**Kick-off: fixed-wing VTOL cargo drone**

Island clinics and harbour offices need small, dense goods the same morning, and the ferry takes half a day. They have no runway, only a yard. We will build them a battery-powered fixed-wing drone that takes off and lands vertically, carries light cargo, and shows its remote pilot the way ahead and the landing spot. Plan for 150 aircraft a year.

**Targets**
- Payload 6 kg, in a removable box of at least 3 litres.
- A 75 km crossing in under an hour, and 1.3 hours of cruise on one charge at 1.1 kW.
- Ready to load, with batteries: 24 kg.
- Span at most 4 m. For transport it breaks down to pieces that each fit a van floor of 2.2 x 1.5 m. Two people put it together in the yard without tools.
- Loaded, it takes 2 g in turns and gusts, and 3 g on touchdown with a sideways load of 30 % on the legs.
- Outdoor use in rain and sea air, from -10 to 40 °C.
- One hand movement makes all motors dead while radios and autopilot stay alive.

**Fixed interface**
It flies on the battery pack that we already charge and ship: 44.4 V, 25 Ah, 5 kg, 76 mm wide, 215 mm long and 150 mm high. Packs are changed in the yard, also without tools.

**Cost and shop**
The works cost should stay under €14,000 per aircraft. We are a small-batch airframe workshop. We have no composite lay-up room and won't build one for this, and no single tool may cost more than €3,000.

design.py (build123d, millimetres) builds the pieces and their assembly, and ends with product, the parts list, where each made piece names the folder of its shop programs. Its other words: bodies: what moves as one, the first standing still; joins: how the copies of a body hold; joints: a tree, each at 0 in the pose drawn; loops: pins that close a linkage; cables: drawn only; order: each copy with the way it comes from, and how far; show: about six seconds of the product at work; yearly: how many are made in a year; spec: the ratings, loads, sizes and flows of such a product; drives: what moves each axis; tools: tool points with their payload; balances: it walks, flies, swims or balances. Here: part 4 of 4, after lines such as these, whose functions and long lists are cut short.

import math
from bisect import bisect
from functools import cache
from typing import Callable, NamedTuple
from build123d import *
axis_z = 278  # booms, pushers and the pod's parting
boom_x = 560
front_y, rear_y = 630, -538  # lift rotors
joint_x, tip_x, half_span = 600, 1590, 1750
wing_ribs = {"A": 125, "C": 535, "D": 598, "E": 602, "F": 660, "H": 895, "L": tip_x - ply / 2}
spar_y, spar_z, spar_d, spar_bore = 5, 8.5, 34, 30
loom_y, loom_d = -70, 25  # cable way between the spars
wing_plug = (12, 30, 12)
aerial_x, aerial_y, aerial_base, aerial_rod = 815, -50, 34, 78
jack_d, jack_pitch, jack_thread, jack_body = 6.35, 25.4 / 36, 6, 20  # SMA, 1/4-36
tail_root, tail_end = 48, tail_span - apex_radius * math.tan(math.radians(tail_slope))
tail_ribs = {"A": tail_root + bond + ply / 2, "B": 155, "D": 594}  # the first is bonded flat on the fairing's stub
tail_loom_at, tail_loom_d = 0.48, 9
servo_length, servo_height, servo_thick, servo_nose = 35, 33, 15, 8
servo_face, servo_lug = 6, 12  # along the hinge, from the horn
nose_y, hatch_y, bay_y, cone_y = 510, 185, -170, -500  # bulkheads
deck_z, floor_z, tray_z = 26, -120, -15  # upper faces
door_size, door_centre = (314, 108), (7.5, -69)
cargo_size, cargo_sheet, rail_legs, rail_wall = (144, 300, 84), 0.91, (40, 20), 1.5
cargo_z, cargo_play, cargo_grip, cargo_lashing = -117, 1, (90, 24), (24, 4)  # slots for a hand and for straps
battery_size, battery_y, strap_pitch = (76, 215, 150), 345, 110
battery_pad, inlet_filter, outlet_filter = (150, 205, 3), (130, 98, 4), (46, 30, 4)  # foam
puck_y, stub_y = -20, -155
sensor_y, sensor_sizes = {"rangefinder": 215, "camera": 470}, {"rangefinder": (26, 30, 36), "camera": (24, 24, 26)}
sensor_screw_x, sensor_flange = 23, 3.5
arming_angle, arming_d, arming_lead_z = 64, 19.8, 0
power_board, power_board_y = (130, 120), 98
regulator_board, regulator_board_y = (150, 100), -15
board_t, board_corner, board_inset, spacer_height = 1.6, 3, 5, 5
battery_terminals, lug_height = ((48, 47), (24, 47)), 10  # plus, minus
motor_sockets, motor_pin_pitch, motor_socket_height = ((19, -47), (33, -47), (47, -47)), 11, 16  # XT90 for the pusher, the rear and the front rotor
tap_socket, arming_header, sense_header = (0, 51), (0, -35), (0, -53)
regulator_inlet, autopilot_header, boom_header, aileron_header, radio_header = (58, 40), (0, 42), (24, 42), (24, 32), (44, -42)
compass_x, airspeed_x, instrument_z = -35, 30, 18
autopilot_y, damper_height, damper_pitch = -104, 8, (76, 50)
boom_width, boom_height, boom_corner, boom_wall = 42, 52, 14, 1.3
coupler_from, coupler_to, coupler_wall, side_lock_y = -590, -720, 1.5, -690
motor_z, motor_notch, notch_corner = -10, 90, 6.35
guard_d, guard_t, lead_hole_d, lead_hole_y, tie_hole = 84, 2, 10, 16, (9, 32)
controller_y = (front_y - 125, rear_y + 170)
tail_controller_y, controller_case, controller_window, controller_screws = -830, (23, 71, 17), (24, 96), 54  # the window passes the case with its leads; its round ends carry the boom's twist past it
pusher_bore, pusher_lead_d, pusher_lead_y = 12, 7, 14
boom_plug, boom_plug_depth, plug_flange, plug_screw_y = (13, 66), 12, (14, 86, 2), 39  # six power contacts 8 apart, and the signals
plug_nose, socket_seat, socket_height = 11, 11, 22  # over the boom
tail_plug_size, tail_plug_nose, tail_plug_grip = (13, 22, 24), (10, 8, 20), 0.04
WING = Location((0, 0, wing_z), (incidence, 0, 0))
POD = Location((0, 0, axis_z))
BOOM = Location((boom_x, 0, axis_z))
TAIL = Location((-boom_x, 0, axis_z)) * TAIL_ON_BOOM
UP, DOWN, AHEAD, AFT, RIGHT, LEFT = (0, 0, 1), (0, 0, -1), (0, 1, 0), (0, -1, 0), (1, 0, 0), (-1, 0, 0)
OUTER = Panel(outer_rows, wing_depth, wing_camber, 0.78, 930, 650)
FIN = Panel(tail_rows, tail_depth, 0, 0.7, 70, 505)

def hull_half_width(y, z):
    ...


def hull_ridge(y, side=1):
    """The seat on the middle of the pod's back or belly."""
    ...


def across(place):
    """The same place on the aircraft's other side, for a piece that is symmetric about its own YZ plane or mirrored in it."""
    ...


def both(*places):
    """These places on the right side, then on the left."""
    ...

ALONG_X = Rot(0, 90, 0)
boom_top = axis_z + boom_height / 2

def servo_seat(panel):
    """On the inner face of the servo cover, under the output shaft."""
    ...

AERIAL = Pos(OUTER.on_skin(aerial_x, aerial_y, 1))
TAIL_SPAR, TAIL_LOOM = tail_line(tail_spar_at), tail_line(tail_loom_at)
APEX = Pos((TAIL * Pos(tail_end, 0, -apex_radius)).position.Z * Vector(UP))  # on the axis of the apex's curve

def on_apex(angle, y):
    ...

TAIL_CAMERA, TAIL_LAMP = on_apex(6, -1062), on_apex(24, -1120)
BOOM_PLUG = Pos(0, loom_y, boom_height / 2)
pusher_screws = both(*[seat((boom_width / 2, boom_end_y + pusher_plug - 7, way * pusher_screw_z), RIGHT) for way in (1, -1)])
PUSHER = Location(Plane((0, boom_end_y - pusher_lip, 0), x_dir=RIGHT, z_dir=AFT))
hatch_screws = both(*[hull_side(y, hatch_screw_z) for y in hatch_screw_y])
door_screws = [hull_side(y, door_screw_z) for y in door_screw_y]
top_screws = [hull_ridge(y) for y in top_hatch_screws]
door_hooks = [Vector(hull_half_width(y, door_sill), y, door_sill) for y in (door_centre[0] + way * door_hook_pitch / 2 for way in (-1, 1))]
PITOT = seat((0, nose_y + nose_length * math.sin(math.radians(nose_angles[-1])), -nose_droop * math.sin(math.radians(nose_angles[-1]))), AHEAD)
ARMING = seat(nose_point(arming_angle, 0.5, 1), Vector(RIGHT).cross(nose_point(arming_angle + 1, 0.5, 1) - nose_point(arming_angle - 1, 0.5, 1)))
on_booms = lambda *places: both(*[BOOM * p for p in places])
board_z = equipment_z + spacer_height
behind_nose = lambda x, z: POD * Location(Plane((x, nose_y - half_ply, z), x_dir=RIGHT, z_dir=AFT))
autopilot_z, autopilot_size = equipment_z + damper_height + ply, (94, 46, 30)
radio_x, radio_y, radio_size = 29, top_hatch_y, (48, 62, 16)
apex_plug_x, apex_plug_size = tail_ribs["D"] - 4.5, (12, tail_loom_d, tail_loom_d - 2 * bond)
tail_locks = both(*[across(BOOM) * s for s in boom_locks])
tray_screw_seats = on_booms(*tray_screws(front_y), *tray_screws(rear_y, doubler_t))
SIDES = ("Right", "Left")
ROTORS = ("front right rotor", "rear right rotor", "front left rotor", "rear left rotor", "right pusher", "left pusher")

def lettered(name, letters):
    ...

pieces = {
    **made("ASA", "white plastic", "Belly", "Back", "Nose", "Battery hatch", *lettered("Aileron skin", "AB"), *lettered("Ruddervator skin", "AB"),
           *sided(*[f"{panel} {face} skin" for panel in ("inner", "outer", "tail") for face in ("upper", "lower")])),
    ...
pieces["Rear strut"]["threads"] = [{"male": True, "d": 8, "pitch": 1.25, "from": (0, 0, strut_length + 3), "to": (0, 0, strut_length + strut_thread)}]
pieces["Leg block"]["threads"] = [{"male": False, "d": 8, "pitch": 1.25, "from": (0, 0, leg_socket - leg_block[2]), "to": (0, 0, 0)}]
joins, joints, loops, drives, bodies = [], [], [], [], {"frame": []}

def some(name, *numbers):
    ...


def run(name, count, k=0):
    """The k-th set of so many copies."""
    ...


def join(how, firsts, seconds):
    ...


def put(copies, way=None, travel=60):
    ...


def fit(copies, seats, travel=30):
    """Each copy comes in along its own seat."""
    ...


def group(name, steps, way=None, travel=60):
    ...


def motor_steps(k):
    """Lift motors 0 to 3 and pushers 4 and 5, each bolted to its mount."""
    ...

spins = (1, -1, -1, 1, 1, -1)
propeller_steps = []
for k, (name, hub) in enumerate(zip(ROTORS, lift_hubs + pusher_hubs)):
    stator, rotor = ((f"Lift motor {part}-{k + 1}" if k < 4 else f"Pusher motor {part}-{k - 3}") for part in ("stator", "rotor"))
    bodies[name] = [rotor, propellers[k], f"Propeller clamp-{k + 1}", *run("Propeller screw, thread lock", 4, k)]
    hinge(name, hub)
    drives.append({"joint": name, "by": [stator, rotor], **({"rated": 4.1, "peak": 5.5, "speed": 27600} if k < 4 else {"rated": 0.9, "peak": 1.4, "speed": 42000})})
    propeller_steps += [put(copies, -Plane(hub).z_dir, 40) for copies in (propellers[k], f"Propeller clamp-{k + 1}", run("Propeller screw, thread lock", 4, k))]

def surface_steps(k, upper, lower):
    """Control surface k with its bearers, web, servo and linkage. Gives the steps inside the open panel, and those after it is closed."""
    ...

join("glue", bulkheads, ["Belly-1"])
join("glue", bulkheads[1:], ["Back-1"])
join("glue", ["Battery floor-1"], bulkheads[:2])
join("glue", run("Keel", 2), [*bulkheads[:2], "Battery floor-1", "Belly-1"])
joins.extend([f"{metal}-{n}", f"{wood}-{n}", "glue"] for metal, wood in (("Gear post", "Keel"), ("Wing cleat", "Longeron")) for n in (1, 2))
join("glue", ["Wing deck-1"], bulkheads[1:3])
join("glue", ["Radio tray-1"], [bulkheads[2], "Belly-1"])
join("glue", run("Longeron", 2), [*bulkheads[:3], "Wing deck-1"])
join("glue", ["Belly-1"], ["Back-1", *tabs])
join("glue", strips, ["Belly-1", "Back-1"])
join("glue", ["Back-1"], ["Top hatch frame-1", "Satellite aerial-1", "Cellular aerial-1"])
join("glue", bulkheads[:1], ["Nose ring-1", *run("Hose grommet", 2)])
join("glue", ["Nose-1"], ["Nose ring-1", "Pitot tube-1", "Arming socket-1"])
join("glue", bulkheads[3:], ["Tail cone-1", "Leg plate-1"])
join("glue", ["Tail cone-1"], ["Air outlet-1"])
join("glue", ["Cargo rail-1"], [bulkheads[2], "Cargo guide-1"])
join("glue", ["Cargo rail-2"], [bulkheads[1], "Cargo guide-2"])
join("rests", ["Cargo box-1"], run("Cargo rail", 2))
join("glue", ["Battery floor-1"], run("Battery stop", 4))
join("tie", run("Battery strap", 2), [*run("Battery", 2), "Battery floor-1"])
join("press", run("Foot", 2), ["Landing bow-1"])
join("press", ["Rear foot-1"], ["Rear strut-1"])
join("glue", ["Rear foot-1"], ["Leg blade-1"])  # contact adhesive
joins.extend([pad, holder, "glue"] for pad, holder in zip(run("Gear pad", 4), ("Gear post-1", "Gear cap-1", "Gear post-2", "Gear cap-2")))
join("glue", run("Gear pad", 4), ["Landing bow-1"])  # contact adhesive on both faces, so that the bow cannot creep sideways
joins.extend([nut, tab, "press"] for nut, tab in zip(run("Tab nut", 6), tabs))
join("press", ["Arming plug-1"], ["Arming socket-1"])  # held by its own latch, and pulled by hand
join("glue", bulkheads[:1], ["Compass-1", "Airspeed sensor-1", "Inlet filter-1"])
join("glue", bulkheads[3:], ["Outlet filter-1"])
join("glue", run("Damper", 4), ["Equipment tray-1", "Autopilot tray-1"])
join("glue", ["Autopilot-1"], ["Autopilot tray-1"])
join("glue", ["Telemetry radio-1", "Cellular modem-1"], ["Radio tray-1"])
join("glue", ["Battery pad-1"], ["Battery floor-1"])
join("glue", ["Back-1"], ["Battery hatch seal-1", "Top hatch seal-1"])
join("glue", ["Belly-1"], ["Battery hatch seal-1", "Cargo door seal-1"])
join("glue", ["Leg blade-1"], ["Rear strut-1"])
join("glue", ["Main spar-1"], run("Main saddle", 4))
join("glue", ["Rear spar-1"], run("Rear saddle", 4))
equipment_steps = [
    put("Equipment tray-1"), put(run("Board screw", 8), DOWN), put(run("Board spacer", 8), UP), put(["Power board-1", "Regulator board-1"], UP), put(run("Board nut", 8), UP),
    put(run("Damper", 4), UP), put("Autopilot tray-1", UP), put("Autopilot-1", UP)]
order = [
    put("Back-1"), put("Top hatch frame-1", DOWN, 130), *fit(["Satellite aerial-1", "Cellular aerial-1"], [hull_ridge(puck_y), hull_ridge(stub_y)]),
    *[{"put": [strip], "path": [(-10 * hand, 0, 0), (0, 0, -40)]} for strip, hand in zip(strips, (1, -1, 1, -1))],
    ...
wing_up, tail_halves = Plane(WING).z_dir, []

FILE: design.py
for k, side in enumerate(SIDES):
    n, out, low = k + 1, Vector(RIGHT if k == 0 else LEFT), side.lower()
    inner, outer, tail = ([f"{side} {panel} {face} skin-1" for face in ("upper", "lower")] for panel in ("inner", "outer", "tail"))
    ribs, tail_rib_copies = [f"{rib}-{n}" for rib in lettered("Wing rib", wing_ribs)], [f"{rib}-{n}" for rib in lettered("Tail rib", tail_ribs)]
    joiner, spar, dowel, boom, pylon, coupler, tail_spar = (f"{name}-{n}" for name in ("Wing joiner", "Outer spar", "Wing dowel", "Boom", "Pylon", "Boom coupler", "Tail spar"))
    tip, tail_boom, fairing = (f"{side} {name}-1" for name in ("wing tip", "tail boom", "tail fairing"))
    reducers, saddles = run("Spar reducer", 2, k), [f"Main saddle-{2 * n}", f"Rear saddle-{2 * n}"]
    inner_core, middle_core, outer_core, tail_core = *(f"{side} {panel} core-1" for panel in ("inner", "middle", "outer")), f"Tail core-{n}"

    for upper, lower in (inner, outer, tail):
        join("glue", [upper], [lower])
    join("glue", inner, ["Back-1"])
    join("glue", [*ribs[:3], inner_core], [*inner, "Main spar-1", "Rear spar-1"])
    join("glue", [*ribs[3:], middle_core, outer_core], outer)
    join("glue", [*ribs[3:6], middle_core, *reducers], [joiner])
    join("glue", [ribs[-1], outer_core, *reducers, tip], [spar])
    join("glue", ribs[3:5], [dowel])
    for core, ends in ((inner_core, ribs[:2]), (middle_core, ribs[4:6]), (outer_core, ribs[5:]), (tail_core, tail_rib_copies[1:])):
        join("glue", [core], ends)
    join("glue", [tip], [ribs[-1]])
    join("glue", [f"Wing socket-{n}"], [ribs[2]])
    join("glue", [f"Wing plug-{n}"], [ribs[3]])
    join("glue", [f"Aerial base-{n}"], [outer[0], f"Aerial jack-{n}"])
    join("glue", [pylon], saddles)
    join("glue", [boom], [f"Front nacelle-{n}", f"Rear nacelle-{n}", coupler, *run("Boom doubler", 2, k), *run("Boom sleeve", 2, k)])
    join("press", run("Coupler nut", 2, k), [coupler])
    join("glue", [f"Tail socket-{n}"], [coupler])
    join("press", [f"Tail plug-{n}"], [f"Tail socket-{n}"])  # its contacts grip, and aren't drawn
    join("glue", [tail_boom], [fairing, tail_spar, f"Cable sleeve-{n}"])
    join("glue", [fairing], [tail_rib_copies[0], *tail, tail_spar])
    join("glue", tail_rib_copies[-1:], [f"Apex socket-{n}"])
    nuts = run("Controller nut", 6, k)
    join("press", nuts[:4] + run("Plug nut", 2, k), [boom])
    join("press", nuts[4:], [tail_boom])
    nut_steps = [{"put": [nut], "path": [(0, 0, 3), (0, 14 if i % 2 else -14, 0), (0, 0, -30)]} for i, nut in enumerate(nuts)]  # in through the controllers' windows
    plug_steps = [{"put": [nut], "path": [(0, 0, -3), (0, -14 * way, 0), (0, 0, 30)]} for nut, way in zip(run("Plug nut", 2, k), (1, -1))] + [put(f"Boom plug-{n}", UP, 20), put(run("Plug screw, thread lock", 2, k), UP)]
    join("glue", [*tail_rib_copies, tail_core], [*tail, tail_spar])

    # Ribs, core and saddles are bonded on the bare spars; the skins close over them
    order += [
        put(ribs[0], out, 500), put(inner_core, wing_up), put(ribs[1], out, 100), put(saddles, out), put(ribs[2], out), put(f"Wing socket-{n}", out, 20),
        {"put": [inner[1]], "turn": {"at": tuple(out * hull_half_width(0, 0) + Vector(0, 0, boom_top)), "axis": tuple(Vector(UP).cross(out)), "angle": 5}, "path": [tuple(out * 60 + Vector(0, 0, -40))]},
        put(inner[0], wing_up), *group(f"{low} pylon", [put(pylon), put(f"Boom socket-{n}", DOWN), put(run("Socket screw", 2, k), DOWN)], DOWN)]
    order += group(f"{low} boom", [
        put(boom), *nut_steps[:4], put(f"Boom doubler-{2 * n - 1}", out), put(f"Boom doubler-{2 * n}", -out), put(f"Rear nacelle-{n}", UP), put(f"Front nacelle-{n}", AHEAD, 120),
        *group(f"{low} coupler", [put(coupler), *[{"put": [nut], "path": [tuple(way * 8), (0, -80, 0)]} for nut, way in zip(run("Coupler nut", 2, k), (Vector(DOWN), out))], put(f"Tail socket-{n}", AFT)], AFT, 80),
        put(run("Boom sleeve", 2, k), DOWN), *plug_steps, put(some("Motor controller", 3 * k + 1, 3 * k + 2), DOWN), put(some("Controller screw, thread lock", *range(6 * k + 1, 6 * k + 5)), DOWN),
        *motor_steps(2 * k), *motor_steps(2 * k + 1), *fit(run("Tray screw, thread lock", 8, k), tray_screw_seats[8 * k:], 45)], DOWN)
    order += [put(run("Boom bolt, thread lock", 2, k), DOWN, 90), put(f"Tail plug-{n}", AFT, 20)]

    inside, after = surface_steps(k, *outer)
    skeleton = [put(joiner), *[put(rib, out, 320) for rib in ribs[3:6]], *[put(r, out, 160) for r in reducers], put(spar, out, 160), put(ribs[-1], out), put(dowel, -out, 100), put(f"Wing plug-{n}", -out, 20),
                put([middle_core, outer_core], wing_up)]
    order += group(f"{low} outer wing", [
        put(outer[1]), put(f"{side} aileron servo frame-1", wing_up), *group(f"{low} wing skeleton", skeleton, wing_up), *inside, put(outer[0], wing_up), put(tip, out),
        *[put(f"{name}-{n}", wing_up) for name in ("Aerial base", "Aerial jack", "Wing aerial")], *after], out, 270)
    order += [put(f"Wing lock screw-{n}", -wing_up)]

    inside, after = surface_steps(k + 2, *tail)
    panel_up, to_apex = Plane(both(TAIL)[k]).z_dir, Plane(both(TAIL * TAIL_SPAR)[k]).z_dir
    tail_halves += group(f"{low} tail", [
        put(tail_boom), *nut_steps[4:], put(fairing, AFT, 320), *fit([f"Cable sleeve-{n}"], [both(TAIL * TAIL_LOOM)[k]], 50),
        put(tail_spar, to_apex, 100), *[put(rib, to_apex, 600) for rib in tail_rib_copies], put(tail_core, -panel_up * out.X), put(f"Apex socket-{n}", Plane(both(TAIL * ALONG_X)[k]).z_dir, 20),
        *group(f"{low} tail lower skin", [put(tail[1]), put(f"{side} ruddervator servo frame-1", panel_up)], -panel_up), *inside, put(tail[0], panel_up), *after,
        put(f"Motor controller-{3 * n}", DOWN), put(some("Controller screw, thread lock", 6 * n - 1, 6 * n), DOWN), *motor_steps(4 + k), *fit(run("Pusher mount screw, thread lock", 4, k), on_booms(*pusher_screws)[4 * k:])], -to_apex, 100)
    tail_halves += [put(f"Apex lock screw-{n}", -panel_up)]

apex_shells = ["Upper apex shell-1", "Lower apex shell-1"]
join("glue", ["Apex joiner-1"], apex_shells)
join("glue", apex_shells[:1], [apex_shells[1], "Tail camera-1", "Strobe lamp-1"])
order += group("tail", [put("Apex joiner-1"), put(apex_shells[0], UP), put(apex_shells[1], DOWN, 120), *fit(["Tail camera-1", "Strobe lamp-1"], [TAIL_CAMERA, TAIL_LAMP]), *tail_halves], AFT, 120)
order += [
    *fit(run("Tail lock screw", 4), tail_locks),
    # All that wears or fails goes in through the hatches of the finished pod
    {"group": "equipment", "steps": equipment_steps}, {"put": ["@equipment"], "path": [(0, 0, -62), (220, 0, 0)]}, put(run("Post screw, thread lock", 4, 1), DOWN, 30),
    put(["Rangefinder-1", "Landing camera-1"], UP, 300), put(run("Sensor screw", 4), UP), {"put": ["Compass-1", "Airspeed sensor-1", "Inlet filter-1"], "path": [(0, -30, 0), (0, 0, 240)]},
    put(["Battery hatch seal-1", "Top hatch seal-1"], UP, 130), put("Cargo door seal-1", RIGHT),
    put(run("Battery", 2), UP, 260), *[{"put": [strap], "in_place": "tied"} for strap in run("Battery strap", 2)], put("Battery hatch-1", UP, 130), put("Cargo box-1", RIGHT, 200),
    {"put": ["Cargo door-1"], "turn": {"at": tuple(POD.position + door_hooks[0]), "axis": tuple((door_hooks[1] - door_hooks[0]).normalized()), "angle": 6}, "path": [(4.5, 0, 10), (60, 0, 0)]},
    *fit(run("Sealing washer", 6), hatch_screws + door_screws), *fit(run("Hatch screw, nylon lock patch", 6), hatch_screws + door_screws),
    put("Top hatch-1", UP), *fit(run("Top hatch screw", 2), top_screws), *propeller_steps, *fit(["Arming plug-1"], [ARMING])]


# ---------------------------------------------------------------- Cables

def cable(d, colour, *corners, frame=Pos()):
    """Straight runs between the corners, which are rounded to a little over three diameters."""
    points = [(frame * Pos(c)).position for c in corners]
    ways = [(b - a).normalized() for a, b in zip(points, points[1:])]
    through = [(points[0], ways[0])]
    for corner, before, after in zip(points[1:], ways, ways[1:]):
        setback = max(3.2 * d * math.tan(math.radians(before.get_angle(after)) / 2), d)
        through += [(corner - before * setback, before), (corner + after * setback, after)]
    return {"d": d, "finish": f"{colour} rubber", "through": [["frame", tuple(p), tuple(way)] for p, way in (*through, (points[-1], ways[-1]))]}


def twins(*listed):
    """These cables, and their like on the other side."""
    flip = lambda v: (-v[0], v[1], v[2])
    return [*listed, *({**c, "through": [[body, flip(p), flip(way)] for body, p, way in c["through"]]} for c in listed)]


def at(place, x=0, y=0, z=0):
    return (place * Pos(x, y, z)).position


def on_power(spot, above=0):
    return Vector(spot[0], power_board_y + spot[1], axis_z + board_z + board_t + above)


def on_regulator(spot, above=0):
    return Vector(spot[0], regulator_board_y + spot[1], axis_z + board_z + board_t + above)


def loom(x, y, z):
    """In the cable way between the spars; y and z count from its middle."""
    return at(WING, x, loom_y + y, spar_z + z)


POLES = (("red", 1), ("black", -1))
over_boards, under_spars, loop_top = (axis_z + z for z in (9, 36, 79))  # heights of the runs
battery_top = axis_z + floor_z + battery_pad[2] + battery_size[2]
socket_top = at(BOOM * BOOM_PLUG, z=socket_height)
contact_y = lambda k, pole: 16 * k + 4 * pole - 23  # of motor k in the boom's plug; the signals are 3
plug_tip = boom_height / 2 - boom_plug_depth
case_z, case_end = 9 - boom_height / 2, controller_case[1] / 2  # where leads leave a motor controller
autopilot_face = autopilot_y + autopilot_size[1] / 2
radio_face, radio_top = radio_y + radio_size[1] / 2, axis_z + tray_z + radio_size[2]


def service_loop(x, y):
    """A fold between the spars, which lets the equipment tray down to the door; it leaves for the wing at y in the loom."""
    return [(x, -130, under_spars), (x, -130, loop_top), (x, loom_y + y, loop_top)]


def to_deck(spot, x):
    """From a socket of the regulator board, up through the deck."""
    return [on_regulator(spot), on_regulator(spot, over_boards - on_regulator(spot).Z - 6), (x, -38, over_boards - 6), (x, -38, under_spars)]


def to_autopilot(x):
    """From the battery bay, over the boards."""
    return [(x, hatch_y + 8, axis_z - 6), (x, hatch_y - 8, axis_z - 6), (x, 160, over_boards + 3), (x, autopilot_face, over_boards + 3)]


def past_batteries(hand):
    return [(hand * 92, y, axis_z - 40) for y in (465, 228)]


def motor_feed(k, colour, pole):
    """One pole of the pusher's (0), the rear rotor's (1) or the front rotor's (2) own fused pair, from the power board to the boom's socket."""
    lane, contact, pin = 30 + 9.2 * k + 2.3 * pole, contact_y(k, pole), on_power(motor_sockets[k], motor_socket_height) + Vector(0, pole * motor_pin_pitch / 2)
    y, z = ((2 * pole, -6), (2.4 * pole - 4.8, -1.6), (2.4 * pole + 4.8, -1.6))[k]
    return cable(4.5 if k else 3.5, colour, pin, (pin.X + 2.3 * pole, pin.Y, under_spars), (lane, 0, under_spars), *service_loop(lane, y), loom(80, y, z), loom(boom_x - 85, y, z), loom(boom_x - 40, contact, 1),
                 at(BOOM * BOOM_PLUG, y=contact, z=socket_height + 17), socket_top + Vector(0, contact))


def boom_feed(d, colour, contact, x, z, end, slack=True):
    """From the boom's plug, past a sleeve, to a motor controller or the tail's socket at y = end; the waves let the controller out of its window."""
    way = math.copysign(1, end - loom_y)
    last = [(x, end - way * back, high) for back, high in ((170, -15), (135, 15), (100, -15), (60, 15))] if slack else [(x, end - 70 * way, z)]
    return cable(d, colour, (0, loom_y + contact, plug_tip), (0, loom_y + contact, z), (x, loom_y + 60 * way, z), *last, (x / 2, end - 22 * way, case_z), (x / 2, end, case_z), frame=BOOM)


def tail_fold(y, z):
    """A fold in the tail boom, which lets the plug come out of its mouth."""
    return [(-13, y - 20, z), (-13, y - 90, z), (13, y - 90, z), (13, y, z)]


def servo_inlet(frame, panel):
    return [at(frame * servo_seat(panel), x, -18, servo_thick / 2) for x in (-8, servo_face)]


def apex_lead(angle, y, depth=0):
    return at(APEX * on_apex(angle, y), z=-depth)


tail_inlet, tail_outlet = (coupler_to + way * tail_plug_size[1] for way in (1, -1))
tail_run = lambda x: [at(BOOM, *p) for p in ((x, tail_outlet, -2), (x, -885, -2), *tail_fold(-895, -8), (10, -895, 18), (10, -1015, 13))]
right_loom = lambda s, ahead=0, up=0: at(across(TAIL * TAIL_LOOM), -ahead, up, s)
fin_run = lambda frame: [at(frame, x, FIN.middle(x, tail_loom_at).Y, z) for x, z in ((76, 7.5), (120, 7.5), (146, 0), (apex_plug_x - apex_plug_size[0] / 2, 0))]
apex_start = [at(TAIL, x, FIN.middle(x, tail_loom_at).Y) for x in (apex_plug_x + apex_plug_size[0] / 2, tail_end + 6)]
mirrored = lambda points: [Vector(-p.X, p.Y, p.Z) for p in points]

# Rails
#   44.4 V: two packs of 25 Ah, each through its 200 A fuse and shunts on the power board; 25 A in cruise, 110 A in the hover, 340 A for seconds.
#           Each motor has a fuse and a pair of leads of its own: 80 A and 12 AWG for a lift motor, 40 A and 14 AWG for a pusher.
#           The arming plug charges the controllers through a resistor, and then a driver turns on the MOSFETs in the return: pulling it cuts every motor at once.
#   8.4 V 3 A four times (one for each servo), 12 V 3 A (radio, modem, tail camera, strobe) and 5 V 3 A (autopilot, sensors): regulator board, each behind a fuse,
#           from taps of both packs ahead of their main fuses.
#   5 V 1.5 A (the autopilot's second supply, the shunts' amplifiers) and 12 V 0.5 A (arming): on the power board.
# Drives and sensors
#   Lift motors and their encoders: a controller each in the boom, fed through the boom's plug; commands on CAN.
#   Pushers: a controller each in the tail boom, fed through the boom's and the tail's plug; commands on CAN.
#   Aileron servos: 8.4 V and pulse from the regulator board through the wing's plug. Ruddervator servos: likewise through the boom's and the tail's plug.
#   Satellite aerial, compass, airspeed sensor, rangefinder and landing camera: 5 V and data, each by a cable to the autopilot; so do the packs' currents and the voltages of bus and return go.
#   Telemetry radio and modem: 12 V and data from the regulator board; coax to the wing aerials and the stub aerial.
# The leads' own plugs, the lacing and the slack of the short leads aren't drawn
cables = [
    *twins(*[cable(6.5, colour, (x, 255, battery_top), (x, 255, battery_top + 27), (x, power_board_y + y, battery_top + 27), on_power((x, y), lug_height)) for (colour, _), (x, y) in zip(POLES, battery_terminals)]),
    *twins(*[motor_feed(k, colour, pole) for k in range(3) for colour, pole in POLES]),
    cable(4, "black", on_power(tap_socket), on_power(tap_socket, 26), on_regulator(regulator_inlet, 26), on_regulator(regulator_inlet)),

    cable(3, "red", at(POD * ARMING, z=-20), at(POD * ARMING, z=-34), *[(0, nose_y + y, axis_z + arming_lead_z) for y in (40, -26)], (-60, 470, axis_z - 45), *past_batteries(-1), *to_autopilot(-18)[:-1],
          on_power(arming_header, 30), on_power(arming_header)),
    cable(3, "grey", on_power(sense_header), on_power(sense_header, 30), (6, autopilot_face, over_boards + 3)),
    cable(5, "grey", on_regulator(autopilot_header), on_regulator(autopilot_header, 22), (0, autopilot_face, over_boards - 5)),
    *twins(cable(5, "grey", *to_deck(boom_header, 23), *service_loop(23, -5), loom(72, -5, 3.5), loom(boom_x - 85, -5, 3.5), loom(boom_x - 40, contact_y(3, 0), 4), *[socket_top + Vector(0, contact_y(3, 0), z) for z in (22, 0)]),
           cable(4, "orange", *to_deck(aileron_header, 17), *service_loop(17, 0), loom(72, 0, 5.5), loom(500, 0, 5.5), loom(560, -6, 6), loom(joint_x - wing_plug[0], -6, 3))),
    *[cable(2.6, "black", (-radio_x + 8 * hand, radio_face, axis_z - 5), (-radio_x + 8 * hand, radio_face + 14, axis_z - 5), (hand * 10, -200, axis_z + 45), (hand * 10, -100, axis_z + 45), (hand * 10, loom_y + 5.5, axis_z + 60),
            loom(hand * 60, 5.5, 3), loom(hand * 500, 5.5, 3), loom(hand * 560, 6, 6), loom(hand * (joint_x - wing_plug[0]), 6, 3)) for hand in (1, -1)],
    *twins(cable(3.5, "grey", on_regulator(radio_header), on_regulator(radio_header, 21), (60, -80, axis_z + 3), (60, -135, axis_z + 3), (40, bay_y + 8, axis_z + 3), (40, -215, axis_z + 3), (radio_x + 16, -240, axis_z + 16),
                 (radio_x + 16, radio_face - 10, axis_z + 16), (radio_x + 16, radio_face - 10, radio_top))),
    cable(2.6, "black", (radio_x - 16, radio_y + 15, radio_top), (radio_x - 16, radio_y + 15, axis_z + 40), (0, -200, axis_z + 72), (0, stub_y, axis_z + 72), at(POD * hull_ridge(stub_y), z=-4)),
    cable(3, "grey", (0, autopilot_y + 10, axis_z + autopilot_z + autopilot_size[2]), (0, autopilot_y + 10, under_spars), *service_loop(0, 0), (0, puck_y, axis_z + 94), at(POD * hull_ridge(puck_y), z=-4)),
    cable(4, "grey", at(behind_nose(compass_x, instrument_z), z=14), at(behind_nose(compass_x, instrument_z), z=32), (-60, 470, axis_z - 40), *past_batteries(-1), *to_autopilot(-12)),
    cable(3, "grey", at(behind_nose(compass_x + 20, instrument_z + 7), z=8), at(behind_nose(airspeed_x - 10, instrument_z + 7), z=8)),
    cable(4, "clear", at(behind_nose(airspeed_x, instrument_z), z=12), *[at(behind_nose(x, instrument_z), z=28) for x in (airspeed_x, 0)], (0, nose_y + 40, axis_z + instrument_z), at(POD * PITOT, z=-50), at(POD * PITOT, z=-20)),  # pitot and static hoses as one
    cable(3, "grey", (-6, sensor_y["rangefinder"], axis_z + floor_z + sensor_flange), (-6, sensor_y["rangefinder"], axis_z - 6), *to_autopilot(-6)),
    cable(3, "grey", (0, sensor_y["camera"], axis_z + floor_z + sensor_flange), (0, sensor_y["camera"], axis_z - 40), *past_batteries(1), *to_autopilot(12)),
    # Booms and tail
    *twins(*[boom_feed(4.5, colour, contact_y(2, pole), 10 * pole, -4, controller_y[0] - case_end) for colour, pole in POLES],
           *[boom_feed(4.5, colour, contact_y(1, pole), 10 * pole, -6, controller_y[1] + case_end) for colour, pole in POLES],
           *[boom_feed(3.5, colour, contact_y(0, pole), 9 * pole, 2, tail_inlet, slack=False) for colour, pole in POLES],
           boom_feed(3, "grey", contact_y(3, 0), 15, 2, controller_y[0] - case_end), boom_feed(3, "grey", contact_y(3, 0), 15, -2, controller_y[1] + case_end),
           boom_feed(3.5, "grey", contact_y(3, 0), -9, -1, tail_inlet, slack=False),
           *[cable(d, colour, *[(x, y + way * run, motor_z - 3) for run in (case_end, case_end + 18)], (x, y_motor - way * guard_d / 2, 2),
                   *[(math.copysign(2, x), y_motor - way * (lead_hole_y + 4 - abs(x)), z) for z in (2, motor_z)], frame=BOOM)
             for y, y_motor, way in zip(controller_y, (front_y, rear_y), (1, -1)) for d, colour, x in ((3.5, "black", -6), (3.5, "black", -2), (3.5, "black", 2), (2.5, "grey", 6))],
           *[cable(d, colour, (x, tail_outlet, -7), (x, tail_outlet - 16, -7), *tail_fold(tail_outlet - 30, 12 + x), (x, tail_outlet - 30, case_z), (x, tail_controller_y + case_end, case_z), frame=BOOM)
             for d, colour, x in ((3.5, "red", 4), (3.5, "black", -4), (3, "grey", 0))],
           cable(6, "black", (0, tail_controller_y - case_end, case_z), (0, -1080, case_z), (0, -1140, -pusher_lead_y), at(PUSHER, y=-pusher_lead_y), frame=BOOM),
           cable(4, "orange", *tail_run(3), right_loom(0, -1.5), right_loom(52, -1.5), *mirrored(servo_inlet(TAIL, FIN)))),
    *twins(cable(2.2, "grey", *tail_run(-3), right_loom(0, 2), right_loom(46, 2), *mirrored(fin_run(TAIL)))),
    cable(2.2, "grey", *mirrored(apex_start), at(APEX * TAIL_LAMP, z=-4)),
    cable(2.2, "grey", *apex_start, apex_lead(-24, -1110, 5), apex_lead(-13, -1094, 2.6), apex_lead(-5, -1078, 2.6), at(APEX * TAIL_CAMERA, -2, -2, -3.2)),
    # Outer wings
    *twins(cable(4, "orange", loom(joint_x + wing_plug[0], -6, 0), loom(wing_ribs["H"] - 4, -6, -1), *servo_inlet(WING, OUTER)),
           cable(2.6, "black", loom(joint_x + wing_plug[0], 6, 0), loom(aerial_x - 30, 6, -1), at(WING * AERIAL, z=-19), at(WING * AERIAL, z=aerial_base - jack_body))),
]


def turning(lift, push):
    """So many turns of the lift rotors and the pushers."""
    return {name: spin * 360 * (lift if k < 4 else push) for k, (name, spin) in enumerate(zip(ROTORS, spins))}


def steering(roll, pitch, yaw=0):
    return {"right aileron": roll, "left aileron": roll, "right ruddervator": pitch + yaw, "left ruddervator": yaw - pitch}


product = {
    "name": "Fixed-wing VTOL drone",
    "yearly": 150,
    "pieces": pieces,
    "bodies": bodies,
    "joins": joins,
    "joints": joints,
    "loops": loops,
    "drives": drives,
    "tools": [{"on": "Cargo box-1", "at": (0, door_centre[0], axis_z + cargo_z + cargo_sheet), "payload_kg": 6}],
    "balances": True,
    "cables": cables,
    "order": order,
    "show": [
        {"move": turning(4, 0), "seconds": 1.5, "steady": True},
        {"move": {**turning(7, 3), **steering(0, 22)}, "seconds": 1.2, "steady": True},
        {"move": {**turning(8, 6), **steering(18, 0, 20)}, "seconds": 1.1, "steady": True},
        {"move": {**turning(8, 9), **steering(-18, 0, -20)}, "seconds": 1.1, "steady": True},
        {"move": {**turning(11, 10), **steering(0, 0)}, "seconds": 1.2, "steady": True}],
    # The watts are those of cruise, and the hover takes 5 kW
    "spec": {"size": [2 * half_span, None, None], "grams": 24000, "volts": 44.4, "watts": 1100, "run_hours": 1.3, "use": "aircraft, outdoor"},
}
